Subject: Reconnaissance aircraft for our field units

We need an unarmed delta-wing reconnaissance aircraft with a pusher propeller, delivered on its own handling trolley. Our units work from trucks, far from any airfield, and need to see beyond the next ridge without risking a crew. We expect to buy 20 sets a year.

It has to leave from the rail launcher we already own. The launcher takes 330 kg, accelerates at up to 8 g and lets go at 40 m/s. It pushes through two 20 mm pins, 448 mm apart between their middles. The aircraft must come down in a rough clearing 100 m across and be fit to fly again. In flight it should stand 3.8 g.

It carries 45 kg of mission equipment, including cameras that see all round, from 10 degrees above the horizon to straight down. We want four hours in the air at 160 km/h, and 200 km/h when it is in a hurry. Our equipment runs on 28 V.

Assembled and on its trolley, it must stand in a bay 4.7 m wide, 4.0 m long and 1.8 m high, also with the trolley rigged for towing. Aircraft without fuel and trolley together should weigh 320 kg, which is what our hoist lifts. Expect rain and dust.

Before anyone walks up to it, one simple action from outside must make the engine and anything that can fire or fill safe. Batteries and fuses must be within reach in the field.

For the airframe and trolley, without engine, electronics, sensors and other bought equipment, we aim at 90,000 euros a set. How and where you make it is up to you.

---

**What the brief turns into**

- Launch: 330 kg × 9.81 × 8 = 25.9 kN, so 13 kN on each pin.
- Flight: 330 kg × 9.81 × 3.8 = 12.3 kN of lift.
- Cruise: with a drag coefficient of 0.04 plus induced drag I expect 450 N at 44.4 m/s. At 70 % propeller efficiency that is 29 kW. 200 km/h takes about 41 kW.

**1. Enough wing to leave the rail**

The wing has about 5 m² within a 4.19 m span. At 40 m/s and 330 kg it needs a lift coefficient of 6,475 / (1.225 × 5 × 40²) = 0.66, well short of the stall. The long root chord also gives room inside the wing for landing gear.

One central fin with the area of my two would be 1.4 times as tall. On the roof at 1,085 mm it would reach 1.87 m, over the 1.8 m limit. Two fins leaning out by 26° stop at 1.61 m with their beacons.

**2. Coming down in a clearing**

A skid landing at 35 m/s with 0.5 g of friction slides 35² / (2 × 4.9) = 125 m, too far. I use a parachute and three airbags, one under the nose and one in each wing.

- At 7 m/s and 8 g felt, the bags need 7² / (2 × 7 × 9.81) = 0.36 m of stroke.
- The camera ball hangs 228 mm below the packed nose bag, so that bag must reach about 0.6 m below its packed underside. The wing bags need about as much, because a propeller blade that stops upright reaches 0.28 m below them.
- I limit the opening shock to 5 g, 16.2 kN, or 8.1 kN on each of two front lugs. A third lug aft levels the aircraft.
- The hatch hinges on its port edge and opens edge-on to the wind. It weighs about 1.15 kg, so it needs 1.15 × 9.81 × 0.174 = 2 N m; two spring hinges give 2.8 N m.

**3. Bonded aluminium, because of the price**

Glass and carbon laminate would be lighter, but its lay-up hours recur in every aircraft. At 20 sets a year the price aim decides for 6061 sheet, pressed or rolled and bonded to laser-cut frames and ribs. Small shaped covers are sintered in PA12, which needs no moulds. The deep nose is one rotomoulded PA6 hood, 3 mm thick. This choice costs weight, as the check shows.

**4. Two plates carry the big loads**

Two 12 mm carry-throughs in 7075-T6 join the wing spars and take the riser lugs. Each milled spar ends in a 6 mm tongue with four M12 bolts.

Half the lift, 6.15 kN, acts 0.7 m outboard of the bolts: 4.3 kN m. If the shallower rear tongue takes half, its net section of 7,240 mm³ sees 297 MPa, against a yield of about 470 MPa.

Each launch hook is 15 mm S355: 13,000 / (20 × 15) = 43 MPa on the pin. The hooks bear on a 20 mm launch beam, and three M8 a side pass the thrust into the keels.

**5. A geared engine and a stacked propeller**

I buy a 48 kW liquid-cooled two-stroke with a 2:1 gearbox. The propeller is 0.936 m across; at the crankshaft's 6,500 rpm its tips would run at 319 m/s, close to the speed of sound. At 3,250 rpm they run at 159 m/s, and the shaft carries 48,000 / 340 = 141 N m.

Four blades come from two routed beech halves, stacked crosswise, so each blank stays a plain plank. The tank between the carry-throughs holds about 85 litres, 63 kg.

**6. Six elevons, two rudders**

At 200 km/h and full throw, with a hinge coefficient of 0.3:

| Surface | Needs | Servo gives |
|---|---|---|
| Outer elevon | 0.3 × 1.9 kPa × 0.079 m² × 0.13 m = 5.9 N m | 17 N m |
| Rudder | 4.5 N m | 6 N m |

The small servo would leave the elevon no margin, so there are two types. Horn and crank are both 25 mm, so rod and hinge pass the torque one to one.

**7. The camera turret at 8 g**

The ball hangs under the nose on direct-drive motors, with no gear play to blur the picture.

- Pan: 45 kg at a 0.12 m radius of gyration, brought to 60°/s in half a second, needs 1.4 N m of the motor's 2 N m.
- Tilt: the ball is balanced about its axis, so its 0.6 N m motor works only against inertia and seals.
- Bearings: at launch 3.53 kN pulls 218 mm below the lower pan bearing. With 75.5 mm between bearings, the upper one gets 10.2 kN and the lower 13.7 kN. A 6008 and a 6010 stand about 11 and 16 kN at rest.

**8. The trolley**

The launch hooks rest on two 20 mm pins and two wing fittings are clamped by hand knobs. Using the hooks again saves a second pair of fittings forward. The frame is welded S235 tube on two 350 mm wheels and two castors. Two poles draw out aft for towing.

**9. Wiring and making safe**

A 1.5 kW alternator gives 54 A at 28 V, buffered by a battery. The alternator's 70 A fuse sits on the board with the others, because in the engine bay it would be out of reach in the field. One pin in the starboard nose wall breaks the run circuit, which grounds both ignitions, shuts the fuel valve and cuts off the starter's solenoid; fed straight from the battery, the starter would stay live until the master switch behind the service panel is off. The pin also breaks the leads to hatch latch and gas valve. Power and signal looms run mainly on opposite walls, and the board's plugs are all different. Fuel, coolant and gas hoses keep apart from one another, but the gas hoses to the wings share the looms' holes in the main frame.

**How the pieces are made**

- Frames, ribs, trays, levers: laser-cut plate, drilled in jigs.
- Main, rear and fin spars, carry-throughs, lugs: routed from 7075 plate, with inside corners of 3.2 mm radius or more.
- Curved skins: pressed or rolled, and trimmed. The wing skins are in two panels that fit the press.
- Ball and yoke cheeks: investment-cast A356; turret shafts and housings: turned.
- Tank: rotomoulded HDPE. Engine bed: welded S355.
- Bought: engine, radiators, servos, motors, bearings, cameras, electronics, parachute, airbags, wheels.

**Order of assembly**

1. Bond firewall, carry-throughs, keels and longerons round the tank; fit boxes, launch beam and hooks.
2. Bolt on engine bed, fin hoop and engine.
3. Hang the turret; close the centre shell; fit parachute tray, hatch and nose hood.
4. Build the wings aside with their servos and bolt them on.
5. Fit cowl, fins, tie rod, belly and propeller; clamp the aircraft to its trolley.

For service, the parachute pack comes out first, because it covers the tray's four screws. The tray then lifts out through the hatch and uncovers the main battery, the board's fuses and the gas bottle. The recovery controller's backup cell, which would be out of reach under the nose hood, sits behind the power panel on two screws.

**Check against the brief**

- Launcher pins: met, 20.4 mm jaws for the 20 mm pins, 448 mm apart like them.
- 8 g launch, 3.8 g flight: the sections worked above hold at 330 kg; the split between the spars needs a proof load.
- Leaving the rail at 40 m/s: to be tested.
- Bay: met. 4.19 m wide of 4.7 m, 1.61 m high of 1.8 m, 3.57 m long of 4.0 m, 3.76 m with the poles drawn.
- 320 kg without fuel: missed. I estimate 359 kg, still to be weighed. 39 kg must come off the aircraft, and as much more as any ballast and any equipment beyond the two cameras add; lighter skins and equipment have to be worked out, and will cost more. Until then, each set comes with a three-leg sling of 500 kg a leg, whose aft leg adjusts to hang the aircraft level. Take the aircraft's weight on the sling from the three riser lugs, and only then undo the knobs, draw the aircraft forward off the trolley's pins and hoist it alone, 289 kg plus at most 31 kg of sling, equipment, ballast or fuel.
- 330 kg at launch: met only with a part-filled tank. With about 70 kg of trolley, 330 − 289 leaves 41 kg of fuel. That is with the two cameras fitted here; more equipment, up to the 45 kg, comes off the fuel.
- Four hours: missed at that limit. At 0.45 kg/kWh the engine burns 13 kg an hour, so 41 kg last 3.2 hours, and less with more equipment; a full tank would last 4.9. With the 39 kg off, four hours' fuel leaves 330 − 250 − 52 = 28 kg for more equipment and ballast; whether that covers the full 45 kg has to be weighed.
- 160 and 200 km/h: to be tested.
- 45 kg of equipment: to be tested. The pan bearings hold it, the upper one with little to spare. A full load in the nose needs ballast, for which the fin hoop has two holes.
- Camera view: missed astern. Pan is endless and tilt runs from +20° to −110°, but the belly hides the horizon behind; there the view is clear only from about 8° down. At 10° up the nose and the wing roots also cut into it. Fixed cameras on the fin tips must fill these gaps; their fields of view have to be worked out.
- 28 V: met in voltage, by the 28 V alternator. The turret's branch is fused at 5 A, so it gives 140 W, of which the two cameras take 31 W; what further equipment draws has to be added up.
- Landing in the clearing: to be tested, including drift and how the bags throw off their covers.
- Rain and dust: sealed small servos, sealed pan bearings and belly drains; to be tested. The elevon servos and tilt bearings are not yet specified as sealed, and must be.
- Making safe: missed in one point. The one pin makes ignition, fuel, starter, hatch latch and gas valve safe, but someone must walk up to the nose to put it in. A coded hand transmitter must open the pin's circuits from afar, by a relay with a lamp to confirm it. False trips in flight have to be ruled out.
- Field access to batteries and fuses: met for the main battery and the board's fuses, the alternator's among them, once pack and tray are out, and for the recovery controller's backup cell once the power panel is off.
- 90,000 euros: not costed. Parts, moulds and bonding hours have to be priced before release. Flat laser-cut parts, sintered covers and sheet skins serve it.

One more open point: the tank is closed in by bonded frames and cannot be changed in the field. Please tell me whether your units can work with that; if not, the joints round it must be bolted.

You will not yet find the hoisting sling, the lighter skins and equipment, the cameras on the fin tips and the remote safing in the model that follows. Please hold its release until the remote safing is in it, and until that, the starter's circuit and the hoisting sling are tested. The misses in weight, endurance and camera view also stay open; whether you would take any set before they are mended is for you to decide, and I have no answer yet.

design.py (build123d, millimetres) builds the pieces and their assembly, and ends with product, the parts list, where each made piece names the folder of its shop programs. Its other words: bodies: what moves as one, the first standing still; joins: how the copies of a body hold; joints: a tree, each at 0 in the pose drawn; stops: copies that meet at the end of a range; loops: pins that close a linkage; couples: gears, screws, belts and cables; cables: drawn only; order: each copy with the way it comes from, and how far; show: about six seconds of the product at work; bends: pressed aside as the other moves; yearly: how many are made in a year; spec: the ratings, loads, sizes and flows of such a product; drives: what moves each axis; tools: tool points with their payload; unit: two parts of one bought reducer or screw. Part 1 of 7:

FILE: design.py
"""Unarmed delta-wing reconnaissance aircraft with a pusher propeller, on its handling trolley.

x to starboard, y forward, z up. Port pieces are mirrored starboard pieces.
"""

import math
from bisect import bisect
from functools import cache

from build123d import *


# ---------------------------------------------------------------- sizes: fuselage
SHELL = 1
HOOD_WALL, PRINT_WALL, COVER_T = 3, 2.5, 2  # the moulded nose, sintered ducts, sintered covers
BOND = 0.12  # glue line between a skin and its frame
BUTT = 0.09  # half the glue line between two skins
RIM_GAP = 0.3  # under a cover's rim
CHINE = 682  # height of the widest line, where upper and lower shells meet
HALF_WIDTH = 269
ROOF = 1085
LEAN = 7  # the walls lean in from the chine
SHOULDER_R = 55
BILGE_ANGLE, BILGE_R = 52, 30
TAIL_Y, LIP_Y, SEAM_Y, NOSE_Y = 85, 815, 2135, 3324
SEAM_GAP = 1.5
DEPTH = ROOF - CHINE
BELLY_TOP, BELLY_HALF, CHIN_Z = 712, 265, 616
CHIN_Y, COVER_TOP, COVER_R, TURRET_GAP = 2578, 674, 12, 4  # the airbag cover's front and upper edges and its corner; room round the turret
# Control rows of the nose: y, half width at the chine, heights of chine, roof and floor, radii of shoulder and bilge
NOSE = (*((y, HALF_WIDTH, CHINE, ROOF, 557, SHOULDER_R, 80) for y in (SEAM_Y + SEAM_GAP, 2600, 2650)),
        (2715, HALF_WIDTH, CHINE, ROOF, CHIN_Z, SHOULDER_R, 50), (2820, HALF_WIDTH, CHINE, ROOF, CHIN_Z, 58, 50), (2935, HALF_WIDTH, CHINE, 1050, CHIN_Z, 66, 54),
        (2980, HALF_WIDTH, CHINE, 1033, CHIN_Z, 70, 56), (3030, 246, 690, 1010, CHIN_Z, 76, 56), (3195, 150, 716, 938, 642, 84, 52),
        (3292, 92, 730, 866, 658, 64, 50), (NOSE_Y, 38, 738, 790, 700, 29, 30), (NOSE_Y, 0, 740, 740, 740, 0, 0))
CHIN_VENTS = ((112, 3010), (84, 3150), 6)  # ends and width of the two slits under the nose
# Control rows of the cowl: y, half width at the chine, width of the fillet into the wing, height of the shoulder,
# then the foot and the top of the fin's pedestal, each as (x, z), and where the roof turns flat
COWL = ((TAIL_Y, 166, 10, 1036, (113, 1056), (95, 1062), 70), (180, 213, 62, 1044, (160, 1065), (144, 1072), 115),
        (310, 268, 76, 1040, (206, 1068), (184, 1083), 152), (420, 300, 72, 1030, (232, 1044), (231, ROOF), 222),
        (560, 316, 68, 1030, (234, 1036), (233, ROOF), 224), (660, 316, 68, 1030, (234, 1034), (231, ROOF), 222),
        (750, 316, 68, 1030, (232, 1034), (224, ROOF), 196), (LIP_Y, 310, 68, 1030, (229, 1034), (221, ROOF), 172))
COWL_SHOULDER, COWL_FOOT, FOOT_RISE = 28, 1.5, 0.6  # the shoulder's reach down the wall; the foot's gap over the wing; the fillet's height for its width
FOOT_SCREW, FOOT_SPACER_D, FOOT_SPACER_T = (327, 134), 16, 1.4  # holds each of the cowl's feet to its wing: along the span and the chord
# Hull rows: y, half width at the chine and depth from it (belly: at and from BELLY_TOP), corner radius (belly: height of the bilge)
CENTRE = ((LIP_Y + SEAM_GAP, HALF_WIDTH, DEPTH, SHOULDER_R), (SEAM_Y, HALF_WIDTH, DEPTH, SHOULDER_R))
BELLY = ((TAIL_Y, 162, 40, 16), (180, 208, 62, 26), (300, 246, 102, 48), (450, 261, 166, 78), (600, BELLY_HALF, 226, 95), (760, BELLY_HALF, 250, 98),
         (1780, BELLY_HALF, 250, 98), (1960, BELLY_HALF, 242, 134), (SEAM_Y, BELLY_HALF, 178, 106))
# Side inlets: (y, height up the wall from the chine) along their two edges
INLET_TOP = ((860, 338), (905, 334), (985, 290), (1085, 257), (1216, 234))
INLET_BOTTOM = ((860, 114), (905, 116), (985, 138), (1085, 172), (1216, 190))
INLET_DEPTH, INLET_WALL = 44, 4
COWL_BLISTER = (465, 822, 350, 104, 46)  # y, z, length, height, proud
# Side panels: y limits, limits up the wall, fastener
PANELS = {"service": ((1986, 2096), (197, 293), (2041, 250)), "power": ((2168, 2312), (58, 203), (2240, 130)), "payload": ((2486, 2654), (22, 160), (2539, 58))}
PANEL_R, PANEL_GAP, DOUBLER_T, PANEL_DOUBLER_T = 10, 1, 3, 6
HOOD_PANELS = ("power", "payload")
STIFFENER_UP, STIFFENER_YS = 160, range(1735, 2111, 25)
HATCH_HALF, HATCH_YS, HATCH_T, HATCH_LAP = 165, (1564, 2083), 9, 8
HATCH_Y, HATCH_SHEET, HATCH_EDGE_R = sum(HATCH_YS) / 2, 1.5, 4.5
CORE_T, CORE_INSET, LINER_T, NUT_WELL = 10, 15, 0.5, 16  # core and inner skin make the hatch a sandwich, stiff against twisting
# The hatch is hinged on its port edge: open, it stands edge-on to the wind and beside the risers
HATCH_AXIS, HATCH_HINGE_YS, HATCH_OPEN, LATCH_TRAVEL = (-174, HATCH_Y, 1100), (1680, 1967), 100, 10
HINGE_SCREW_XS, LEAF_SCREW_Y = (-15, 15), 37
SAFETY_PIN = (2664, 105)  # y, and up the wall
WHIP, GPS = (195, 2065), (50, 2895)
STUB_ANTENNA, HATCH_HANDLE_Y = (27, 1660), 1840
NOSE_WINDOW_Y, NOSE_CAMERA_Z = 3311, 815
BEZEL_D, BEZEL_PROUD, BEZEL_NECK, GLASS_D, GLASS_T, GLASS_DEPTH = 120, 4, 94, 84, 3, 19
PROBE_X, PROBE_Z, PROBE_TIP, BOOT_R, BOOT_YS = 60, 714, 3487, 31, (3292, 3346)  # the boot's centre and its mouth

# ---------------------------------------------------------------- sizes: frame and equipment
FRAME_T, BAR, BOSS, BAY_CORNER = 12, 7, 6, 5
# Rear faces of the frames
FIN_HOOP_Y, RADIATOR_FRAME_Y, FIREWALL_Y, MAIN_FRAME_Y, HOOK_FRAME_Y, NOSE_FRAME_Y, TURRET_FRAME_Y, FRONT_FRAME_Y, NOSE_PLATE_Y = 500, 684, 832, 1512, 2124, 2136, 2572, 2972, 3120
COWL_BOW_Y = 770
HOOP_T, HOOP_BOLT, BALLAST_HOLE, BED_LUG_T, BELLY_POST_Y = 10, (122, 558), (45, 555), 8, 325
FACING_T, CARRY_T, SPAR_T, TRAY_T, DECK_T, LAUNCH_BEAM_T = 0.5, 12, 6, 6, 6, 20
KEEL_X, KEEL_Z, KEEL = 130, 592, (30, 40, 2)
LONGERON_X, LONGERON_Z, LONGERON = 195, 1040, (20, 30, 3)
FLOOR_Z = KEEL_Z + KEEL[1] / 2
TRAY_ZS, TRAY_HALF, TAB_X, TAB_W = (700, 880), 205, 100, 50
LOOM, NOSE_LOOM, ROOF_LOOM, LOOM_D = (205, 638), (192, 755), (40, 1040), 48
NOSE_HOSE, WING_HOSE, HOSE_HOLE = (60, 650), (1255, 38), 24  # where the airbag hoses pass the frames and the root ribs
# Spars: y of the mid plane, outer end, top of the tongue, heights of the two rows of root bolts
REAR_SPAR = (FIREWALL_Y + FRAME_T + CARRY_T + SPAR_T / 2, 1600, 772, (688, 754))
MAIN_SPAR = (MAIN_FRAME_Y - CARRY_T - SPAR_T / 2, 860, 812, (688, 794))
TONGUE_X, TONGUE_Z, ROOT_BOLT_XS = 170, 670, (192, 224)
NOTCH_W, NOTCH_Z = 10, TONGUE_Z - 5  # where the spars pass the shells
TANK_HALF, TANK_YS, TANK_TOP, TANK_R, TANK_WALL = 176, (880, 1478), 1056, 50, 4
FILLER_Y, TANK_OUTLET_Z, STRAP_YS, TANK_RIB_YS = 1395, 675, (1040, 1310), (1100, 1250)
DRAIN_YS, TANK_PAD_X = (808, 880, 1480, 1560), 88
BAY_Z, BAY_T, BAY_R, BAY_LENGTH, BAY_SCREW_YS, PACK_GAP, PACK_H = 833, 1, 2, 470, (1720, 1927), 6, 220
BAY_SILL, BAY_RAIL = 6, 18  # lower and upper rail of a bay end; the pack leans on them with 1.5 kN at the launch
STANDOFF_D, STANDOFF_L = 19, 30
# Three riser lugs straddle the centre of mass, so that it hangs level
LUG_T, FRONT_LUG_W, AFT_LUG_W, LUG_EYE_Z, LUG_BOLT_ZS, LUG_SEAT_Z, LUG_OPENING = 20, 30, 22, 1092, (845, 880, 915), 930, 38
FRONT_LUG = (LONGERON_X - LONGERON[0] / 2 - LUG_T / 2, MAIN_FRAME_Y - CARRY_T - FRONT_LUG_W / 2)
AFT_LUG = (0, FIREWALL_Y + FRAME_T + CARRY_T + AFT_LUG_W / 2)
RISER_NOTCH = ((-70, 70), (1554, 1590))  # where the stowed risers pass under the hatch
ROUTED_R = 3.5  # inside corners of the routed 7075 plates
# Ground crew's controls behind the service and power panels: y, z
CONTROLS, GROUND_SOCKET, CONTROL_T = {"Master switch": (2012, 925), "Stop switch": (2070, 945), "Gas filler": (2070, 903)}, (2203, 845), 6
BACKUP_CELL, CELL_SIZE = (2277, 828), (46, 60, 18)  # beside the ground socket; its size along, up and out
CONTROL_BOLT_YS, SOCKET_BOLT_YS, WEB_BOLT_YS, LONGERON_END = (2005, 2045), (2188, 2218), (2610, 2655), 2675
SMA_D, SMA_PITCH = 6.35, 0.706  # SMA coaxial jack, 1/4-36
BOX_W, BOX_YS, PLUG_Z = 260, (2222, 2360, 2498), 30
ENGINE_BOX_Y, BATTERY_Y, BOARD_Y, BOTTLE_Y, BOTTLE_Z, BOTTLE_D, GAS_VALVE_X = 1586, 1708, 1832, 1980, 682, 116, 135  # battery, fuses and bottle lie under the hatch
BOARD, BOARD_HOLES, SPACER_H = (240, 110, 1.6), [(x, y) for x in (-114, 0, 114) for y in (-49, 49)], 10
# Latching plugs of the distribution board, no two alike: x, y
TERMINALS = {"alternator": (-35, -36), "battery": (35, -20), "left wing": (-104, -30), "avionics": (-104, 0), "turret": (-104, 30),
             "right wing": (104, -30), "tail": (104, 0), "recovery": (104, 30), "run": (-50, 46), "fuel": (-28, 46), "left ignition": (15, 46), "right ignition": (45, 46), "starter": (75, 46)}
PEG_X, PEG_SPANS = 107, {"left wing": 12.34, "right wing": 16.04, "avionics": 21.74}  # locating pegs of Molex Mega-Fit headers
HOOK_X, HOOK_T, HOOK_PIN, HOOK_BOLT_ZS, HOOK_SEAT_ZS = 224, 15, (2105, 560), (646, 684), (594, 698)
LAUNCH_BEAM_Y = NOSE_FRAME_Y + FRAME_T
CLEAT_T, CLEAT_BOLT_ZS, KEEL_BOLT_YS = 15, (635, 680), (2186, 2218, 2250)
CLEAT_X = KEEL_X + KEEL[0] / 2 + CLEAT_T / 2
# Sleeves keep the large bolts from crushing the box sections: inside, outside, length
KEEL_SLEEVE, LUG_SLEEVE = (8.2, 12, KEEL[0] - KEEL[2]), (10.2, 14, LONGERON[0] - LONGERON[2])
CRANK_DROP, GEAR_RATIO = 75, 2
BED_X, BED_Z, BED_TUBE, MOUNT_YS, MOUNT_H, ENGINE_PLATE_T = 105, 640, (25, 25, 2), (305, 525), 25, 8
BED_FOOT_T, BED_WEB_T, MOUNT_PAD_T, MOUNT_D = 10, 4, 10, 60
BED_BOLT_ZS, ENGINE_FEET = (522, 690), (76, 156, 0, 415)
RADIATOR_XS, RADIATOR_ZS, RADIATOR_SCREWS, DUCT_T = (105, 264), (786, 1014), (70, 202, 205, 900), 4
HEADER_Z, HOSE_X, THROTTLE, TAIL_PLUG = 1000, 122, (-60, 890), (135, 1045)
THROTTLE_TURN = 92  # draws the carburettors' slides up by 36
FUEL_PUMP, OVERFLOW, FUEL_VALVE = (-120, 745), (0, 745), (0, TANK_OUTLET_Z)
SPIGOT_L, HOSE_WALL, PUMP_X, PUMP_Y = 30, 4, 105, 525
SILENCER_X, SILENCER_Z, TAILPIPE, TAILPIPE_Z, LAGGING = 192, -20, (140, 240), 595, 8
CRANK_END, QUILL_AF, QUILL_L = 625, 17, 22

# ---------------------------------------------------------------- sizes: wing and fin
SKIN = 0.8
WING_Y, WING_Z, DIHEDRAL, TRAIL_SWEEP = 200, 706, 1.8, 3.5
EDGE = 1  # half thickness of a trailing edge
# Aerofoils in parts of the chord from the trailing edge: a flat wedge to the first point, then a Bezier curve
WING_TOP = ((0.25, 0.025), (0.5, 0.05), (0.7, 0.052), (0.9, 0.078), (1, 0.036), (1, 0))
WING_BOTTOM = ((0.25, 0.025), (0.48, 0.048), (0.65, 0.042), (0.93, 0.029), (1, 0.018), (1, 0))
FIN_SIDE = ((0.32, 0.028), (0.48, 0.042), (0.68, 0.054), (0.92, 0.044), (1, 0.027), (1, 0))
WEDGE = WING_TOP[0][1] / WING_TOP[0][0]
# Planforms: (span, trailing edge, leading edge) at two stations, and the aerofoil's two sides
TIP_X, ROOT_X, ROOT_GAP = 1950, 130, 1.5
WING = ((145, 0, 1935), (TIP_X, 0, 545), WING_TOP, WING_BOTTOM)
FIN_X, FIN_Z, FIN_CANT, FIN_ROOT, FIN_TIP = 196, 1080, 26, 20, 558
FIN = ((0, 158, 742), (FIN_TIP, 68, 360), FIN_SIDE, FIN_SIDE)
# Tip rows: span, trailing edge, leading edge, rise of the chord line, thickness against the wing's aerofoil
TIP = ((TIP_X, 0, 545, 0, 1), (1980, 0, 521, 1, 1), (2010, 4, 480, 5, 1), (2040, 50, 410, 16, 1), (2065, 110, 325, 32, 1.1), (2088, 165, 235, 52, 2))
TIP_SPLIT = 290  # the fairing is printed in two lengths
NAV_LIGHT, STROBE = (1988, 514, 6), (2080, 200, 56)
RIB_T, HINGE_SPAR_T = 9, 9
ELEVON_CHORD, THROW = 130, 25
# Elevons: inner end, outer end, pushrod
ELEVONS = {"inner": (748, 957, 842), "middle": (960, 1139, 995), "outer": (1142, 1748, 1209)}
HINGE_INSET, HINGE_T, HINGE_REACH, SHROUD = 22, 8, 17, 9
HORN_R, LEVER_X, LEVER_T, SERVO_X = 25, 7, 6, 26  # across from the pushrod: middle of horn and crank, face of the servo
ELEVON_ROD, RUDDER_ROD, ROD_END, PUSHROD_D, CRANK_SQUARE = 260, 85, 21, 8, 8
SHAFT_SQUARE = CRANK_SQUARE - 0.01  # the servo's ground square, g6 in the crank's H7
SERVO_RIB_XS = [rod + SERVO_X - RIB_T / 2 for _, _, rod in ELEVONS.values()]
SKIN_JOINT_X = SERVO_RIB_XS[0]  # each skin is two panels that fit the press
RIB_XS = (275, 630, *SERVO_RIB_XS, 1500, 1756, TIP_X - RIB_T / 2)
RIB_BRIDGE, CONDUIT_Y, TIP_CONDUIT_Y = 14, 570, 400
AIRBAG_RIB_X = 450  # bridges the airbag and halves the widest bay
# The spars are channels, with a post at each rib; the tip spar's y, thickness and first rib
FLANGE_W, FLANGE_T, SPAR_POST, POCKET_R = 16, 4, 17, 4
TIP_SPAR_Y, TIP_SPAR_T, TIP_SPAR_RIB = 300, 9, 4
RIB_CAP, RIB_BAR = 4.5, 4
STRAP, STRAP_Z, STRAP_BOLT_YS, STRAP_HOLE = (104, 16, 6), -26, (-43, -27, 27, 43), 20  # closes the support rib's notch under the rear spar
ELEVON_SERVO_SCREWS, SMALL_SERVO_SCREWS = (112, 36, 38, 0), (56, 14, 16, 0)
WING_BAG, WING_BAG_R, WING_BAG_GAP = ((302, 603), (815, 1185)), 18, 2
BEARER_XS, BEARER_ZS, BEARER_T, BEARER_BOLT_ZS, BAG_SCREW_YS = (410, 615), (15, 60), 10, (26, 48), (1040, 1310)  # along and square to the spars
# Hatches under the elevon servos: their limits along the span, and along the chord
SERVO_HATCHES, SERVO_HATCH_YS, SERVO_HATCH_LAP = {"inner": (762, 1015), "outer": (1018, 1392)}, (326, 544), 24
FITTING_X, FITTING_Y, FITTING_W, FITTING_T = RIB_XS[1] - RIB_T / 2, 285, 45, 20
LANDING_LIGHT = ((1768, 720), (1768, 630), (1905, 525), (1905, 620))
LENS_T = 4.5
PAD_XS, PAD = (400, 660), (170, 70, 10)
RUDDER_Y, RUDDER_SWEEP, RUDDER_ROOT, RUDDER_HINGES, RUDDER_ROD_X = 315, 17.6, 4, (44, 545), 148
FIN_SPAR_T, FIN_TONGUE, FIN_BOLTS, FIN_CABLE_Y, BEACON_Y = 8, 32, (-58, -113), 400, 262
TIE_X, TIE_Y, TIE_D, TIE_WALL, TIE_SCREWS = 448, 26, 14, 2, ((-30, 14), (30, 14), (0, 46))

# ---------------------------------------------------------------- sizes: propeller and turret
HUB_Z, HUB_Y, HUB_T, PROP_ANGLE = 840, -66, 70, 24.5
# About 1.55 m of pitch: at 3250 rpm it takes up the 48 kW and still pushes at 235 km/h
# Control rows of a blade: radius, chord, thickness, pitch angle, fullness of the edges, taper toward the trailing edge
BLADE = ((0, 122, 112, 0, 0.9, 0), (35, 122, 112, 0, 0.9, 0), (60, 106, 98, 0, 0.9, 0), (75, 68, 40, 10, 0.8, 0.1), (95, 82, 24, 38, 0.7, 0.3),
         (130, 104, 22, 44, 0.7, 0.3), (190, 112, 18, 39, 0.7, 0.3), (270, 116, 16, 37, 0.7, 0.3), (370, 106, 12, 35, 0.7, 0.3), (468, 94, 10, 30, 0.7, 0.3))
PROP_BOLT_CIRCLE, PROP_HOLE, PROP_PILOT, CLAMP_T = 75, 8.2, 25, 8  # light-aircraft flange: six M8 on 75
BALL_Y, BALL_Z, BALL_R, BALL_WALL, BALL_BELT = 2781, 524, 184, 2.5, 9
BALL_SIDE, CHEEK_X, COVER_X, BALL_SPLIT, BENCH_Y = 144, 146, 170, 44, -87  # the bench balances the ball about its tilt axis
WINDOWS, WINDOW_Y = ((-42, 100), (62, 56)), 150  # x and diameter, thermal then daylight
BACK_COVER_Z, BACK_LATCH_X = 68, 122
GATE_PAD = (17, 14)  # x and diameter of the flat where the cap's gate is cut off
PURGE_ANGLE, PURGE_Z = 27, 74
TILT_RANGE = (-110, 20)
# Tilt stops: a buffer on the ball's side runs in the starboard cheek, between two ribs that stand a little beyond the range
BUFFER_R, BUFFER_D, BUFFER_SLEEVE_D, BUFFER_L, STOP_RIB_T, OVERRUN = 70, 16, 8, 8, 3, 4
CHEEK_RIM = 109.5  # a cheek's edge ends blunt
CAP_SCREWS, BENCH_SCREWS, CHEEK_SCREWS = (80, 326), (202, 56), (318, 100)
YOKE_Z, YOKE_T, DECK_Z = 712, 8, 734
# Turned pieces: steps of (diameter, up to z) outside and inside, from the first z; bearing bores are N7
PAN_MOTOR_Z, PAN_TOP, ENCODER_CIRCLE = 60, 105, 78
PAN_HOUSING = (14, ((98, 20), (150, 26), (124, 86)), ((79.98, 30), (74, 36), (92, PAN_MOTOR_Z), (100, 86)))
PAN_CAP = (84.2, ((99.95, 86), (124, PAN_TOP)), ((66, 87), (62, 90), (67.98, PAN_TOP)))
PAN_SHAFT = (0, ((90, 8), (57, 14), (50, 31), (48, PAN_MOTOR_Z), (44.95, 89.5), (40, PAN_TOP - 2)), ((26, 50), (24, PAN_TOP - 2)))
BEARING_CLAMP = (PAN_TOP - 2, ((39.96, PAN_TOP), (47, PAN_TOP + 3), (38.96, PAN_TOP + 4.5)), ((24, PAN_TOP + 4.5),))
TILT_HOUSING = (0, ((100, 24),), ((36.98, 7), (33, 8.5), (68, 10), (76, 24)))
TRUNNION = (-7, ((70, -2), (28.5, 0), (25, 10), (21.95, 17)), ((14, 17),))
LEAD_IN = 0.4

# ---------------------------------------------------------------- sizes: trolley
BOX_CORNER = 1.5  # outside radius of a box section, in walls
BEAM_Y, BEAM_Z, BEAM_HALF, BEAM = 155, 305, 342, (60, 70, 3)
POST_X, POST_Y, POST_ZS, POST = 264, 448, (235, 520), (60, 60, 3)
BRACE_Z, SQUARE, ARM = 434, (50, 50, 3), (40, 40, 3)
ARM_PATH = ((POST_X + POST[0] / 2, 462), (396, 628), (560, 628))
# Clamp block: its body along and across the arm, its top, the shelf under the wing's fitting, and its two bolts (x, z)
CLAMP_XS, CLAMP_YS, CLAMP_TOP, SADDLE_Z, SADDLE_T, SADDLE_END = (488, 592), (414, 474), 663, 603, 10, 648
CLAMP_BOLTS, CHANNEL_END, CHANNEL_R, CHANNEL_Y = [(534, ARM_PATH[-1][1] + z) for z in (-12, 12)], 572, 10.5, POST_Y - ARM[0] / 2
AXLE_Y, AXLE_HALF, WHEEL_X, WHEEL_R, WHEEL_W = 2113, 550, 602, 175, 92
FRONT_PATH = ((354, WHEEL_R + SQUARE[1] / 2), (354, 585), (400, 615))
RAIL_Z, TOP_RAIL_D, LOW_RAIL_D, LOW_RAIL_Z = 495, 38, 45, 266
POLE_X, POLE_YS, POLE_D, POLE_LUG_YS, POLE_LUG_T = 372, (150, 1000), 45, (290, POST_Y), 8
POLE_SOCKET, SOCKET_YS, RING_PIN_Y, STOP_PIN_Y, RING_PIN_D, RING_PIN_HOLE, RING_R = (51, 2.6), (436, 545), 525, 909, 8, 8.5, 21
DETENT_WIRE, DETENT_PATH = 1, ((2.8, 22), (2.8, 1.3), (4.8, -2), (2.8, -6))  # from the tube's far face
PIN_DRAW, POLE_HOME = 85, POLE_YS[0] - POLE_LUG_YS[0] + POLE_LUG_T / 2  # pushed right home, a pole's cap meets the rear lug
POLE_DRAW = STOP_PIN_Y - RING_PIN_D - SOCKET_YS[1]  # drawn aft to its stop pin, a pole is pinned again for towing
# The wheel chock is stowed on the starboard post: toe of its ramp, lean of the ramp, fold of its crest
CHOCK_TOE, CHOCK_LEAN, CHOCK_FOLD = (407, 1985, 80), 12, 55
CHOCK_W, CHOCK_RAMP, CHOCK_CREST, CHOCK_T, CHOCK_R = 182, 190, 58, 2, 2
CHOCK_CHEEK, CHOCK_TOOTH, CHOCK_HOLE = ((0, 14), (128, 72), (214, 52), (184, 8)), ((8, 0), (32, -18), (42, 0)), ((3, 160), 20)  # the cheek: up the ramp, and deep
ROD_D, ROD_Y, ROD_ZS, ROD_BEND, ROD_R, ROD_GRIP = 14, 2050, (262, 508), 14, 60, 72
STOW_LUG, STOW_HOLE, CHEEK_HOLE = (80, 30, 8), 6.6, 8
CASTOR_X, CASTOR_R, CASTOR_W, CASTOR_TRAIL, CASTOR_TURN, CASTOR_BOLTS = 168, 118, 76, 46, -30, (105, 80)  # the tyres swivel past each other
CASTOR_PAD_T, POLE_CAP_T = 10, 12
CASTOR_Z = BEAM_Z - BEAM[1] / 2 - CASTOR_PAD_T


# ================================================================ common features
def tan(degrees):
    return math.tan(math.radians(degrees))


def polar(radius, degrees):
    return radius * math.cos(math.radians(degrees)), radius * math.sin(math.radians(degrees))


def circle_of(diameter, count, start=0):
    return [polar(diameter / 2, start + 360 * k / count) for k in range(count)]


def corners(width, height, x=0, y=0):
    return [(x + i * width / 2, y + j * height / 2) for i in (1, -1) for j in (1, -1)]


def paired(points):
    return [(side * x, *rest) for x, *rest in points for side in (1, -1)]


def at(point, z_dir=(0, 0, 1), x_dir=None):
    return Plane(origin=point, x_dir=x_dir, z_dir=z_dir).location


def across(y):
    """A plate across the aircraft: its x and y are x and z, its own z points aft."""
    return at((0, y, 0), (0, -1, 0), (1, 0, 0))


def along(x):
    """A plate along the aircraft: its x and y are y and z, its own z points to starboard."""
    return at((x, 0, 0), (1, 0, 0), (0, 1, 0))


def port(place, even="z"):
    """The mirrored place of a piece that is even about its own x, y or z."""
    plane = Plane(place)
    origin, x_dir, z_dir = (Vector(-v.X, v.Y, v.Z) for v in (plane.origin, plane.x_dir, plane.z_dir))
    return at(origin, -z_dir if even == "z" else z_dir, -x_dir if even == "x" else x_dir)


def both(places, even="z"):
    """The starboard places, then the port ones."""
    places = places if isinstance(places, list) else [places]
    return places + [port(place, even) for place in places]


def twins(places):
    """The same for round pieces, which keep their ends."""
    return both(places, "y")


def spot(place, x=0, y=0, z=0):
    return [round(v, 3) for v in (place * Pos(x, y, z)).position]


def way(place, x=0, y=0, z=0):
    return [round(v, 6) for v in (place * Pos(x, y, z)).position - place.position]


def blend(rows, s):
    """The row at s, on cubic curves through the rows that never overshoot them."""
    k = min(max(bisect([row[0] for row in rows], s) - 1, 0), len(rows) - 2)
    step = rows[k + 1][0] - rows[k][0]
    t, out = (s - rows[k][0]) / step, []
    for i in range(1, len(rows[0])):
        rates = [(b[i] - a[i]) / (b[0] - a[0]) for a, b in zip(rows, rows[1:])]
        slopes = [rates[0], *(2 * p * q / (p + q) if p * q > 0 else 0 for p, q in zip(rates, rates[1:])), rates[-1]]
        out.append((1 + 2 * t) * (1 - t) ** 2 * rows[k][i] + t * t * (3 - 2 * t) * rows[k + 1][i] + step * t * (1 - t) * ((1 - t) * slopes[k] - t * slopes[k + 1]))
    return out


def smooth(points):
    return Edge.make_spline([Vector(point) for point in points], parameters=list(range(len(points))))


def ruled(first, last):
    """The solid between two outlines, edge to edge; their straight edges are parallel."""
    sides = [Face(Wire.make_polygon([a @ 0, a @ 1, b @ 1, b @ 0])) if a.geom_type == GeomType.LINE else Face.make_surface_from_curves(a, b) for a, b in zip(first, last)]
    return Solid(Shell([*sides, Face(Wire(first)), Face(Wire(last))]))


def rounded_path(points, radii):
    """Edges through the points, with an arc at each inner one."""
    points, edges = [Vector(p) for p in points], []
    last = points[0]
    for before, corner, after, radius in zip(points, points[1:], points[2:], radii):
        u, v = (before - corner).normalized(), (after - corner).normalized()
        half = math.radians(u.get_angle(v)) / 2
        start, end = corner + u * (radius / math.tan(half)), corner + v * (radius / math.tan(half))
        edges += [Edge.make_line(last, start), Edge.make_three_point_arc(start, corner + (u + v).normalized() * (radius / math.sin(half) - radius), end)]
        last = end
    return [*edges, Edge.make_line(last, points[-1])]


def block(xs, ys, zs, radius=0, axis=None, mode=Mode.ADD):
    """A box between limits, with all edges rounded, or those along an axis."""
    box = Solid.make_box(*(abs(b - a) for a, b in (xs, ys, zs)), Plane((min(xs), min(ys), min(zs))))
    add(box.fillet(radius, box.edges().filter_by(axis) if axis else box.edges()) if radius else box, mode=mode)


def barrel(start, end, diameter, end_diameter=None, mode=Mode.ADD):
    """A cylinder or cone between two points."""
    run = Vector(end) - Vector(start)
    plane = Plane(origin=start, z_dir=run)
    add(Solid.make_cone(diameter / 2, end_diameter / 2, run.length, plane) if end_diameter else Solid.make_cylinder(diameter / 2, run.length, plane), mode=mode)


def bore(start, end, diameter):
    barrel(start, end, diameter, mode=Mode.SUBTRACT)


def holes(points, diameter):
    with Locations(*points):
        Circle(diameter / 2, mode=Mode.SUBTRACT)


def window(xs, ys, radius=0, mode=Mode.SUBTRACT):
    with Locations((sum(xs) / 2, sum(ys) / 2)):
        if radius:
            RectangleRounded(abs(xs[1] - xs[0]), abs(ys[1] - ys[0]), radius, mode=mode)
        else:
            Rectangle(abs(xs[1] - xs[0]), abs(ys[1] - ys[0]), mode=mode)


def pad(xs, ys, radius=0):
    window(xs, ys, radius, Mode.ADD)


def figure(points, radius=0, mode=Mode.ADD):
    """A polygon with rounded corners."""
    face = Face(Wire.make_polygon(points))
    face = face if face.normal_at().Z > 0 else Face(Wire.make_polygon(points[::-1]))
    add(face.fillet_2d(radius, face.vertices()) if radius else face, mode=mode)


def plate(outline, thickness):
    """A flat piece, even about z = 0."""
    with BuildPart() as part:
        extrude(outline.sketch.moved(Pos(0, 0, -thickness / 2)), amount=thickness, dir=(0, 0, 1))
    return part.part


def mirrored(piece):
    with BuildPart() as part:
        add(piece)
        mirror(about=Plane.YZ, mode=Mode.REPLACE)
    return part.part


# ================================================================ outer shapes
def hull_section(rows, y, wall=0, skirt=0):
    """A hull's outline at y, as x and z; wall takes it inward, square to the skin, and skirt runs it past the chine."""
    angles = (LEAN, BILGE_ANGLE, 90) if rows is BELLY else (LEAN, 90)

    def meet(a, p, b, q):
        (ax, ay), (bx, by) = polar(1, a), polar(1, b)
        return (p * by - q * ay) / (ax * by - ay * bx), (ax * q - bx * p) / (ax * by - ay * bx)

    def reach(s, angle):
        half, depth, corner = blend(rows, s)
        nx, ny = polar(1, angle)
        high = depth - corner * (angle == BILGE_ANGLE)
        return (half - high * tan(LEAN)) * nx + high * ny - corner * bulge * (angle == middle)

    def inward(angle):
        return (min if wall > 0 else max)(reach(y + dy, angle) - dr for dy, dr in (polar(wall, turn) for turn in range(0, 181, 5)))

    middle, bulge = (LEAN + 90) / 2, 1 / polar(1, (90 - LEAN) / 2)[0] - 1
    lines = [(-90, skirt), *((angle, inward(angle)) for angle in angles)]
    points = [meet(*a, *b) for a, b in zip(lines, lines[1:])]
    if rows is BELLY:
        radii = [min(BILGE_R, blend(rows, y)[2]) - wall] * 2
    else:
        radii = [(Vector(points[1]).dot(Vector(polar(1, middle))) - inward(middle)) / bulge]
    points += [(-x, h) for x, h in points[::-1]]
    side = -1 if rows is BELLY else 1
    points = [(x, (BELLY_TOP if rows is BELLY else CHINE) + side * h) for x, h in points]
    return Wire([*rounded_path(points, radii * 2), Edge.make_line(points[-1], points[0])])


@cache
def hull(rows, wall=0, skirt=0):
    """The solid under a shell. With a skirt it also runs past the shell's open ends."""
    def section(y):
        return hull_section(rows, y, wall, skirt).moved(across(y))

    first, last = rows[0][0], rows[-1][0]
    straight = [(a[0], b[0]) for a, b in zip(rows, rows[1:]) if a[1:] == b[1:]]
    breaks, lengths = sorted({first - skirt, first, *straight[0], last, last + skirt}), []
    for a, b in zip(breaks, breaks[1:]):
        count = 1 if (a, b) in straight or a < first or b > last else 14
        lengths.append(Solid.make_loft([section(a + (b - a) * k / count) for k in range(count + 1)], ruled=count == 1))
    return lengths[0].fuse(*lengths[1:]).solid() if lengths[1:] else lengths[0]


def nose_ring(y, half, chine, roof, floor, shoulder, bilge):
    """The starboard poles of a section of the nose, from the floor up: arcs at bilge, chine and shoulder."""
    poles, wall = [], polar(1, 90 - LEAN)
    runs = [Vector(1, 0, 0), Vector(wall[0], 0, wall[1]), Vector(-wall[0], 0, wall[1]), Vector(-1, 0, 0)]
    for z, radius, before, after in zip((floor, chine, roof), (bilge, shoulder, shoulder), runs, runs[1:]):
        corner, reach = Vector(half - abs(z - chine) * tan(LEAN), y, z), radius * tan(before.get_angle(after) / 2)
        poles += [corner - before * reach, corner, corner + after * reach]
    return poles


def cowl_ring(y, half, flare, shoulder, foot, top, flat):
    """The starboard poles of a section of the cowl, from the wing up: fillet, wall, shoulder, flare and top of the pedestal."""
    def on_wall(z):
        return Vector(half - (z - CHINE) * tan(LEAN), y, z)

    def over_wing(x):
        along_span, along_chord, _ = spot(WING_FRAME.inverse(), x, y, WING_Z)
        return spot(WING_FRAME, along_span, along_chord, EDGE + WEDGE * max(along_chord, 0) + SHELL + COWL_FOOT)[2]

    base = over_wing(half)
    bends = [on_wall(shoulder), *(Vector(x, y, z) for x, z in (foot, top))]
    return [Vector(half + flare, y, over_wing(half + flare)), on_wall(base), on_wall(base + FOOT_RISE * flare), on_wall(shoulder - COWL_SHOULDER),
            bends[0], (bends[0] + bends[1]) / 2, bends[1], (bends[1] + bends[2]) / 2, bends[2], Vector(flat, y, top[1])]


# A sculpted shell: what gives its rings, and the weight of each curve of a half ring (0 is a straight)
SCULPTED = {NOSE: (nose_ring, (polar(1, 45 - LEAN / 2)[0], 0, polar(1, LEAN)[0], 0, polar(1, 45 - LEAN / 2)[0])), COWL: (cowl_ring, (0.8, 0, 0.8, 0.8, 0.8))}


@cache
def net(rows, wall=0):
    """The rings of poles of a sculpted shell, whose skin passes midway between its inner control rows; wall takes them inward, square to the skin."""
    first, *inner, last = (half + [Vector(-p.X, p.Y, p.Z) for p in half[::-1]] for half in (SCULPTED[rows][0](*row) for row in rows))
    rings = [first, inner[0], *(ring for a, b in zip(inner, inner[1:]) for ring in ([(p + q) / 2 for p, q in zip(a, b)], b)), last]

    def inward(i, j):
        facets = [(rings[i][j + dj] - rings[i][j]).cross(rings[i + di][j] - rings[i][j]) * di * dj
                  for di in (1, -1) for dj in (1, -1) if 0 <= i + di < len(rings) and 0 <= j + dj < len(first)]
        if not facets[0].length:
            return Vector(0, -1, 0)
        mean = sum((facet.normalized() for facet in facets), Vector()) / len(facets)
        mean.Y *= 0 < i < len(rings) - 1
        return mean / mean.dot(mean)

    return [[pole + inward(i, j) * wall for j, pole in enumerate(ring)] for i, ring in enumerate(rings)] if wall else rings


def ring_weights(rows):
    half = SCULPTED[rows][1]
    return [*half, 0, *half[::-1]]


def ring_curves(ring, weights):
    """A closed ring as (poles, weights) of its curves; straights join the poles that the weights leave over."""
    ring, weights, curves = [*ring, ring[0]], iter(weights), []
    while ring[1:]:
        weight = next(weights, 0)
        curves.append((ring[:3], [1, weight, 1]) if weight else (ring[:2], [1, 1]))
        ring = ring[len(curves[-1][0]) - 1:]
    return curves


def ring_face(ring, weights):
    return Face(Wire([Edge.make_bezier(*poles, weights=heft) if poles[2:] else Edge.make_line(*poles) for poles, heft in ring_curves(ring, weights)]))


def skinned(rings, weights):
    """The solid through closed rings of poles, three rings to a patch."""
    curves = [ring_curves(ring, weights) for ring in rings]
    patches = [Face.make_bezier_surface(*map(list, zip(*strip))) for k in range(0, len(rings) - 1, 2) for strip in zip(*curves[k:k + 3])]
    return Solid(Shell(patches + [ring_face(ring, weights) for ring in (rings[0], rings[-1]) if ring[0] != ring[1]]))


@cache
def sculpted(rows, wall=0):
    """The solid under a sculpted shell; the cowl's stands on the plane of the chine."""
    return skinned([ring + [Vector(p.X, p.Y, CHINE) for p in (ring[-1], ring[0]) if rows is COWL] for ring in net(rows, wall)], ring_weights(rows))


def ring_at(rows, y, wall=0):
    """The poles of a sculpted shell's section at y, as (x, z)."""
    poles = []
    for line in zip(*net(rows, wall)):
        a, b, c = next(line[k:k + 3] for k in range(0, len(line), 2) if y <= line[k + 2].Y)
        t = (y - a.Y) / (b.Y - a.Y + math.sqrt((b.Y - a.Y) ** 2 + (a.Y - 2 * b.Y + c.Y) * (y - a.Y)))
        poles.append(Vector(bezier([(p.X, p.Z) for p in (a, b, c)], t)))
    return poles


def nose_seat(x, y):
    """On the roof of the nose, z outward."""
    before, here, after = (max(pole.Y for pole in ring_at(NOSE, y + dy)) for dy in (-1, 0, 1))
    return at((x, y, here), (0, before - after, 2), (1, 0, 0))


def wall_x(z):
    return HALF_WIDTH - abs(z - CHINE) * tan(LEAN)


def bezier(points, t):
    while len(points) > 1:
        points = [(a[0] + (b[0] - a[0]) * t, a[1] + (b[1] - a[1]) * t) for a, b in zip(points, points[1:])]
    return points[0]


def foil(plan, x, side, wall=0, count=20):
    """One side of the aerofoil at span x, from trailing to leading edge, as (y, z); wall takes it inward, square to the skin."""
    (x0, trail0, lead0), (x1, trail1, lead1) = plan[:2]
    curve, share = plan[2 if side > 0 else 3], (x - x0) / (x1 - x0)
    trail, lead = trail0 + (trail1 - trail0) * share, lead0 + (lead1 - lead0) * share
    chord, sweep, taper = lead - trail, (trail1 - trail0) / (x1 - x0), (lead1 - trail1 - lead0 + trail0) / (x1 - x0)
    poles = [(trail + u * chord, h * chord + EDGE * (h > 0)) for u, h in curve]
    points = []
    for k in range(-1, count + 1):
        t = max(k, 0) / count
        y, z = bezier(poles, t) if k >= 0 else (trail, EDGE)
        run = (Vector(bezier(poles[1:], t)) - Vector(bezier(poles[:-1], t))).normalized()
        drift = -run.Y * (sweep + (y - trail) / chord * taper) + run.X * (z - EDGE) / chord * taper
        inset = wall * math.hypot(1, drift)
        points.append((y + inset * run.Y, side * (z - inset * run.X)))
    return points


def height(plan, x, y, side, wall=0):
    points = foil(plan, x, side, wall, 120)
    k = min(max(bisect([p[0] for p in points], y), 1), len(points) - 1)
    (y0, z0), (y1, z1) = points[k - 1:k + 1]
    return z0 + (z1 - z0) * (min(y, y1) - y0) / (y1 - y0)


@cache
def half_body(plan, x0, x1, side, wall=0, skirt=0):
    """The solid under one skin of a wing or fin; a skirt runs it past the chord plane."""
    def section(x):
        points = [Vector(x, y, z) for y, z in foil(plan, x, side, wall)]
        run = (points[1] - points[0]).normalized()
        heel = points[0] - run * skirt
        under = [points[-1] + Vector(0, skirt / 10, -side * skirt)] if skirt else []
        rim = [points[-1], *under, Vector(x, heel.Y, -side * skirt), heel, points[1]]
        return [smooth(points[1:]), *(Edge.make_line(a, b) for a, b in zip(rim, rim[1:]))]

    return ruled(section(x0 - skirt), section(x1 + skirt))


def foil_outline(top, bottom, start):
    """The closed outline through two sides of an aerofoil, cut off at y = start."""
    edges, heels = [], []
    for points in (top, bottom):
        (y0, z0), (y1, z1) = points[:2]
        heels.append((start, z0 + (z1 - z0) * (start - y0) / (y1 - y0)))
        edges += [Edge.make_line(heels[-1], points[1]), smooth(points[1:])]
    return Wire([*edges, Edge.make_line(*heels)])


def rib_face(plan, x, start, wall=SKIN + BOND):
    face = Face(foil_outline(foil(plan, x, 1, wall), foil(plan, x, -1, wall), start))
    return face if face.normal_at().Z > 0 else -face


@cache
def tip_body(wall=0):
    """The upturned wing tip; with a wall, the room in it."""
    sections = []
    for k in range(19):
        x = TIP_X + (TIP[-3 if wall else -1][0] - TIP_X) * k / 18
        trail, lead, rise, fat = blend(TIP, x)
        trail, lead = trail + 14 * wall, lead - 3 * wall
        size = (lead - trail) / WING[1][2]
        sides = [[(trail, rise + side * EDGE), *((trail + y * size, rise + z * size * fat * (0.9 if wall else 1)) for y, z in foil(WING, TIP_X, side)[1:])] for side in (1, -1)]
        sections.append(foil_outline(*sides, trail).moved(along(x - bool(wall))))
    return Solid.make_loft(sections)


@cache
def blade_body():
    """Two blades along x, each side one Bezier patch; z is the way of thrust."""
    def poles(x, chord, thick, pitch, full, taper, side):
        section = ((-1, 0), (-1, full), (-0.5, 1.15), (0.5, 1.15), (1, full), (1, 0))
        return [Vector(x, u * chord / 2, side * h * thick / 2 * (1 + taper * u)).rotate(Axis.X, pitch) for u, h in section]

    blade = [Face.make_bezier_surface([poles(*row, side) for row in BLADE]) for side in (1, -1)]
    blade.append(Face(Wire([Edge.make_bezier(*poles(*BLADE[-1], side)) for side in (1, -1)])))
    return Solid(Shell([*blade, *(face.rotate(Axis.Z, 180) for face in blade)]))


SPAR_FRAME = Pos(0, 0, WING_Z) * Rot(0, -DIHEDRAL, 0)  # x along the spars
WING_FRAME = SPAR_FRAME * Pos(0, WING_Y, 0) * Rot(0, 0, -TRAIL_SWEEP)  # x along the trailing edge
FIN_FRAME = Pos(FIN_X, 0, FIN_Z) * Rot(0, FIN_CANT - 90, 0)  # x up the fin, z inboard
RUDDER_FRAME = FIN_FRAME * Pos(0, RUDDER_Y, 0) * Rot(0, 0, -RUDDER_SWEEP)  # x up the hinge
IN_FIN = FIN_FRAME.inverse() * RUDDER_FRAME
WALL_FRAME = Pos(HALF_WIDTH, 0, CHINE) * Rot(0, -LEAN, 0) * along(0)  # x forward, y up the starboard wall, z outward
BALL_FRAME = Pos(0, BALL_Y, BALL_Z)
PAN_FRAME = Pos(0, BALL_Y, YOKE_Z + YOKE_T)
ENGINE_FRAME = Pos(0, 0, HUB_Z)
PROP_FRAME = at((0, HUB_Y, HUB_Z), (0, 1, 0), (1, 0, 0)) * Rot(0, 0, PROP_ANGLE)
WINDOW_FRAME = nose_seat(0, NOSE_WINDOW_Y)
HATCH_HINGES = [Pos(HATCH_AXIS[0], y, HATCH_AXIS[2]) * Rot(0, 0, -90) for y in HATCH_HINGE_YS]
PROBE_FRAME = at((PROBE_X, NOSE_PLATE_Y + DECK_T, PROBE_Z), (0, 1, 0), (1, 0, 0))
LONGERON_OUT, LONGERON_TOP = LONGERON_X + LONGERON[0] / 2, LONGERON_Z + LONGERON[1] / 2
CONTROL_FRAME = along(LONGERON_OUT)  # on the back of the control plates
# Linkages: the origin is on the hinge, in the pushrod's plane; x points to the servo, z to the horn's eye
ELEVON_LINKS = [WING_FRAME * Pos(rod, ELEVON_CHORD, 0) for _, _, rod in ELEVONS.values()]
RUDDER_LINK = RUDDER_FRAME * Pos(RUDDER_ROD_X, 0, 0) * Rot(0, 180, 0)
LINKS = [*((link, ELEVON_ROD) for link in ELEVON_LINKS), (RUDDER_LINK, RUDDER_ROD)]
THROTTLE_FRAME = Pos(THROTTLE[0], RADIATOR_FRAME_Y + FRAME_T - SERVO_X, THROTTLE[1]) * at((0, 0, 0), (0, 0, -1), (0, 1, 0))
THROTTLE_CRANK = THROTTLE_FRAME * Rot(THROTTLE_TURN / 2, 0, 0)
SHEATH_STOP = at((THROTTLE[0] - 56, RADIATOR_FRAME_Y - 10, THROTTLE[1] - 20), (-1, 0, 0), (0, 1, 0))
FITTING_FRAME = WING_FRAME * Pos(FITTING_X, FITTING_Y, 0) * Rot(0, DIHEDRAL, 0)
KNOB = tuple(spot(FITTING_FRAME, -FITTING_W / 2, 0, SADDLE_Z - FITTING_FRAME.position.Z)[:2])


def on_wing(x, y, side):
    """On the flat rear part of a wing skin, z outward."""
    return WING_FRAME * at((x, y, side * (EDGE + WEDGE * y + BOND)), (0, -WEDGE, side), (side, 0, 0))


def fin_height(x, y, wall=0):
    """Half the fin's thickness at a point measured along and from the rudder's hinge."""
    return height(FIN, *spot(IN_FIN, x, y)[:2], 1, wall)


def tie_seat():
    """On the fin's inner skin at the tie rod, z outward."""
    a, b, c = (Vector(TIE_X + x, TIE_Y + y, fin_height(TIE_X + x, TIE_Y + y)) for x, y in ((0, 0), (30, 0), (0, 30)))
    return RUDDER_FRAME * at(a, (b - a).cross(c - a), b - a)


TIE_FRAME = tie_seat()
TIE_END = spot(TIE_FRAME, 0, 0, 12)


# ================================================================ shells and covers
def inlet_outline(grow=0, start=LIP_Y - 10):
    top, bottom = ([(y + grow * (y == edge[-1][0]), up + side * grow) for y, up in edge] for edge, side in ((INLET_TOP, 1), (INLET_BOTTOM, -1)))
    with BuildSketch() as outline:
        with BuildLine():
            Spline(*bottom, tangents=((1, 0), (1, 0.1)))
            Line(bottom[-1], top[-1])
            Spline(*top[::-1], tangents=((-1, 0.1), (-1, 0)))
            Polyline(top[0], (start, top[0][1]), (start, bottom[0][1]), bottom[0])
        make_face()
        fillet(outline.vertices().group_by(Axis.X)[-1], 5 + grow)
    return outline.sketch


def grown(limits, by):
    return limits[0] - by, limits[1] + by


@cache
def openings(shell):
    """What is cut out of a fuselage shell's crown or floor: (place, outlines in that place, depth inward from it)."""
    with BuildSketch() as top:
        if shell == "cowl":
            for side in (1, -1):
                pad((side * (FIN_X - 23), side * (FIN_X + 23)), (FIN_HOOP_Y - FIN_SPAR_T - 2, FIN_HOOP_Y + 2), 3.5)
            with Locations(*paired([(FIN_X + 2, FIN_CABLE_Y)])):
                Circle(10)
        elif shell == "centre":
            pad(grown((-HATCH_HALF, HATCH_HALF), -HATCH_LAP), grown(HATCH_YS, -HATCH_LAP), 15)
            pad(*RISER_NOTCH, 4)
            for centres, diameter in (([(0, FILLER_Y)], 64), ([WHIP, *HINGE_POSTS], 20), ([(0, HOOK_FRAME_Y - 26)], 10), ([*paired([FRONT_LUG]), AFT_LUG], LUG_OPENING)):
                with Locations(*centres):
                    Circle(diameter / 2)
        elif shell == "chin":  # the turret's opening runs out aft, so that the hood draws off forward
            with Locations((0, BALL_Y)):
                Circle(BALL_R + TURRET_GAP)
            pad(grown((0, 0), BALL_R + TURRET_GAP), (CHIN_Y - 30, BALL_Y))
            start, end, width = CHIN_VENTS
            for a, b in zip(paired([start]), paired([end])):
                SlotCenterPoint((Vector(a) + Vector(b)) / 2, b, width)
        elif shell == "belly":
            for side in (1, -1):
                pad((side * (HOOK_X - 9), side * (HOOK_X + 9)), (HOOK_FRAME_Y - 46, SEAM_Y + 10), 4)
            with Locations((-TAILPIPE[0], TAILPIPE[1])):
                Circle(35)
    return [(Pos(0, 0, 440) * Rot(0, 180, 0), top.sketch, 230) if shell in ("chin", "belly") else (Pos(0, 0, ROOF + 10), top.sketch, 50)]


def wall_openings():
    """Spar notches, inlet and cable hole in both walls of the centre shell, and the service panel to starboard."""
    with BuildSketch() as left:
        for y, _, high, _ in (REAR_SPAR, MAIN_SPAR):
            pad(grown((y, y), NOTCH_W / 2), (NOTCH_Z - CHINE, high + 7 - CHINE), 3.5)
        add(inlet_outline())
        with Locations((1440, 70)):
            Circle(11)
    with BuildSketch() as right:
        add(left.sketch)
        pad(*PANELS["service"][:2], PANEL_R)
    side = WALL_FRAME * Pos(0, 0, 10)
    return [(side, right.sketch, 40), (port(side, "x"), left.sketch.mirror(Plane.YZ), 40)]


def rout(cuts):
    for place, outlines, depth in cuts:
        extrude(outlines.moved(place), amount=depth, dir=way(place, z=-1), mode=Mode.SUBTRACT)


def shell_screws(shell):
    """The seats of a shell's screws on its outer face, z outward."""
    def upper(y, z, half=HALF_WIDTH):
        return at((wall_x(z) + half - HALF_WIDTH, y, z), (1, 0, tan(LEAN)), (0, 1, 0))

    def lower(y, z, half=HALF_WIDTH, top=CHINE):
        return at((half - (top - z) * tan(LEAN), y, z), (1, 0, -tan(LEAN)), (0, 1, 0))

    behind, before = -10, FRAME_T + 10
    return twins({
        "cowl": [*(upper(RADIATOR_FRAME_Y + behind, z, COWL[5][1]) for z in (958, 830)), Pos(100, RADIATOR_FRAME_Y + behind, ROOF), Pos(150, COWL_BOW_Y + before, ROOF)],
        "hood": [upper(NOSE_FRAME_Y + before, z) for z in (988, 706)],
        "airbag cover": [lower(y, 656) for y in (NOSE_FRAME_Y + before, TURRET_FRAME_Y + behind)],
        "belly": [lower(y, z, BELLY_HALF, BELLY_TOP) for y, z in ((FIREWALL_Y + before, 600), (MAIN_FRAME_Y + before, 600), (HOOK_FRAME_Y + behind, 672))],
    }[shell])


ON_PAINT = Pos(0, 0, 0.1)  # a pressed wall runs a little thick, and is painted
STIFFENER_SCREWS = twins([WALL_FRAME * Pos(y, STIFFENER_UP, 0) for y in STIFFENER_YS])
HINGE_POSTS = [(-LONGERON_X, y + dy) for y in HATCH_HINGE_YS for dy in HINGE_SCREW_XS]
LATCH_SEATS = [Pos(x, HOOK_FRAME_Y - 10, ROOF) for x in (-32, 32)]
FRONT_WHIP_SEAT = Pos(0, NOSE_FRAME_Y + FRAME_T + 10, ROOF)
GPS_SEAT = nose_seat(*GPS) * Pos(0, 0, 0.03)

def belly_seat(y, x=None, z=None):
    """On the tapering belly, z outward: on its floor at x, or on its wall at z."""
    half, depth, _ = blend(BELLY, y)
    spread, fall, _ = ((b - a) / 2 for a, b in zip(blend(BELLY, y - 1), blend(BELLY, y + 1)))
    if z is None:
        return at((x, y, BELLY_TOP - depth), (0, -fall, -1), (1, 0, 0))
    return at((half - (BELLY_TOP - z) * tan(LEAN), y, z), (1, -spread, -tan(LEAN)))


# Screws that go straight into the fin hoop and the belly posts
COWL_HOOP_SEATS = twins(Pos(100, FIN_HOOP_Y + HOOP_T / 2, ROOF))
BELLY_HOOP_SEATS = twins(belly_seat(FIN_HOOP_Y + HOOP_T / 2, z=655))
BELLY_POST_SEATS = twins(belly_seat(BELLY_POST_Y, x=BED_X))
# Screws through the cowl's feet: on the wing's top skin, and on the fillet, which begins to rise there
FOOT_SEATS = twins(on_wing(*FOOT_SCREW, 1) * Pos(0, 0, -BOND))
COWL_FOOT_SEATS = [seat * Pos(0, 0, COWL_FOOT + SHELL + 0.25) for seat in FOOT_SEATS]


def pierce(seats, diameter):
    for seat in seats:
        bore(spot(seat, z=2), spot(seat, z=-5), diameter)


@cache
def shell_blank(rows):
    return hull(rows) - hull(rows, SHELL, 10)


def make_cowl():
    """Its foot flares out over each wing root, and its shoulders flare up into the fins' pedestals."""
    weights = ring_weights(COWL)
    with BuildPart() as part:
        add(skinned([outer + inner[::-1] for outer, inner in zip(net(COWL), net(COWL, SHELL))], [*weights, 0, *weights]))
        rout(openings("cowl"))
        for dy in (-105, -35, 35, 105):  # ram air from the blister washes the silencer's jacket
            bore((340, COWL_BLISTER[0] + dy, COWL_BLISTER[1] + 8), (200, COWL_BLISTER[0] + dy, COWL_BLISTER[1] + 8), 50)
        pierce(shell_screws("cowl") + COWL_HOOP_SEATS + COWL_FOOT_SEATS, 4.5)
    return part.part


def make_centre_shell():
    with BuildPart() as part:
        add(shell_blank(CENTRE))
        split(bisect_by=Plane.XY.offset(BELLY_TOP + 1))
        rout(openings("centre") + wall_openings())
        pierce(STIFFENER_SCREWS, 3.4)
        pierce(LATCH_SEATS, 4.5)
    return part.part


def cover_outline(grow=0):
    """The airbag cover, seen from the side."""
    with BuildSketch() as outline:
        pad((SEAM_Y - 40, CHIN_Y + grow), (500, COVER_TOP + grow), COVER_R + grow)
    return outline.sketch


def hood_openings():
    """Behind the power and payload panels, seen from the side."""
    with BuildSketch() as outline:
        for ys, ups, _ in map(PANELS.get, HOOD_PANELS):
            pad(ys, [spot(WALL_FRAME, 0, up)[2] for up in ups], PANEL_R)
    return outline.sketch


@cache
def nose_blank(wall):
    weights, outer, inner = ring_weights(NOSE), net(NOSE), net(NOSE, wall)
    return skinned(outer, weights) - skinned([[pole - Vector(0, 10, 0) for pole in inner[0]], *inner[1:]], weights)


def make_nose_hood():
    with BuildPart() as part:
        add(nose_blank(HOOD_WALL))
        extrude(cover_outline().moved(along(0)), amount=300, both=True, mode=Mode.SUBTRACT)
        rout(openings("chin"))
        extrude(hood_openings().moved(along(0)), amount=300, mode=Mode.SUBTRACT)
        pierce([*shell_screws("hood"), WALL_FRAME * Pos(*SAFETY_PIN)], 4.5)
        pierce([FRONT_WHIP_SEAT, GPS_SEAT], 8.5)
        bore((PROBE_X, NOSE_Y + 5, PROBE_Z), (PROBE_X, NOSE_Y - 50, PROBE_Z), 17)
        bore(spot(WINDOW_FRAME, z=5), spot(WINDOW_FRAME, z=-35), BEZEL_NECK)
    return part.part


def make_airbag_cover():
    with BuildPart() as part:
        add(nose_blank(SHELL))
        extrude(cover_outline(-SEAM_GAP).moved(along(0)), amount=300, both=True, mode=Mode.INTERSECT)
        pierce(shell_screws("airbag cover"), 4.5)
    return part.part
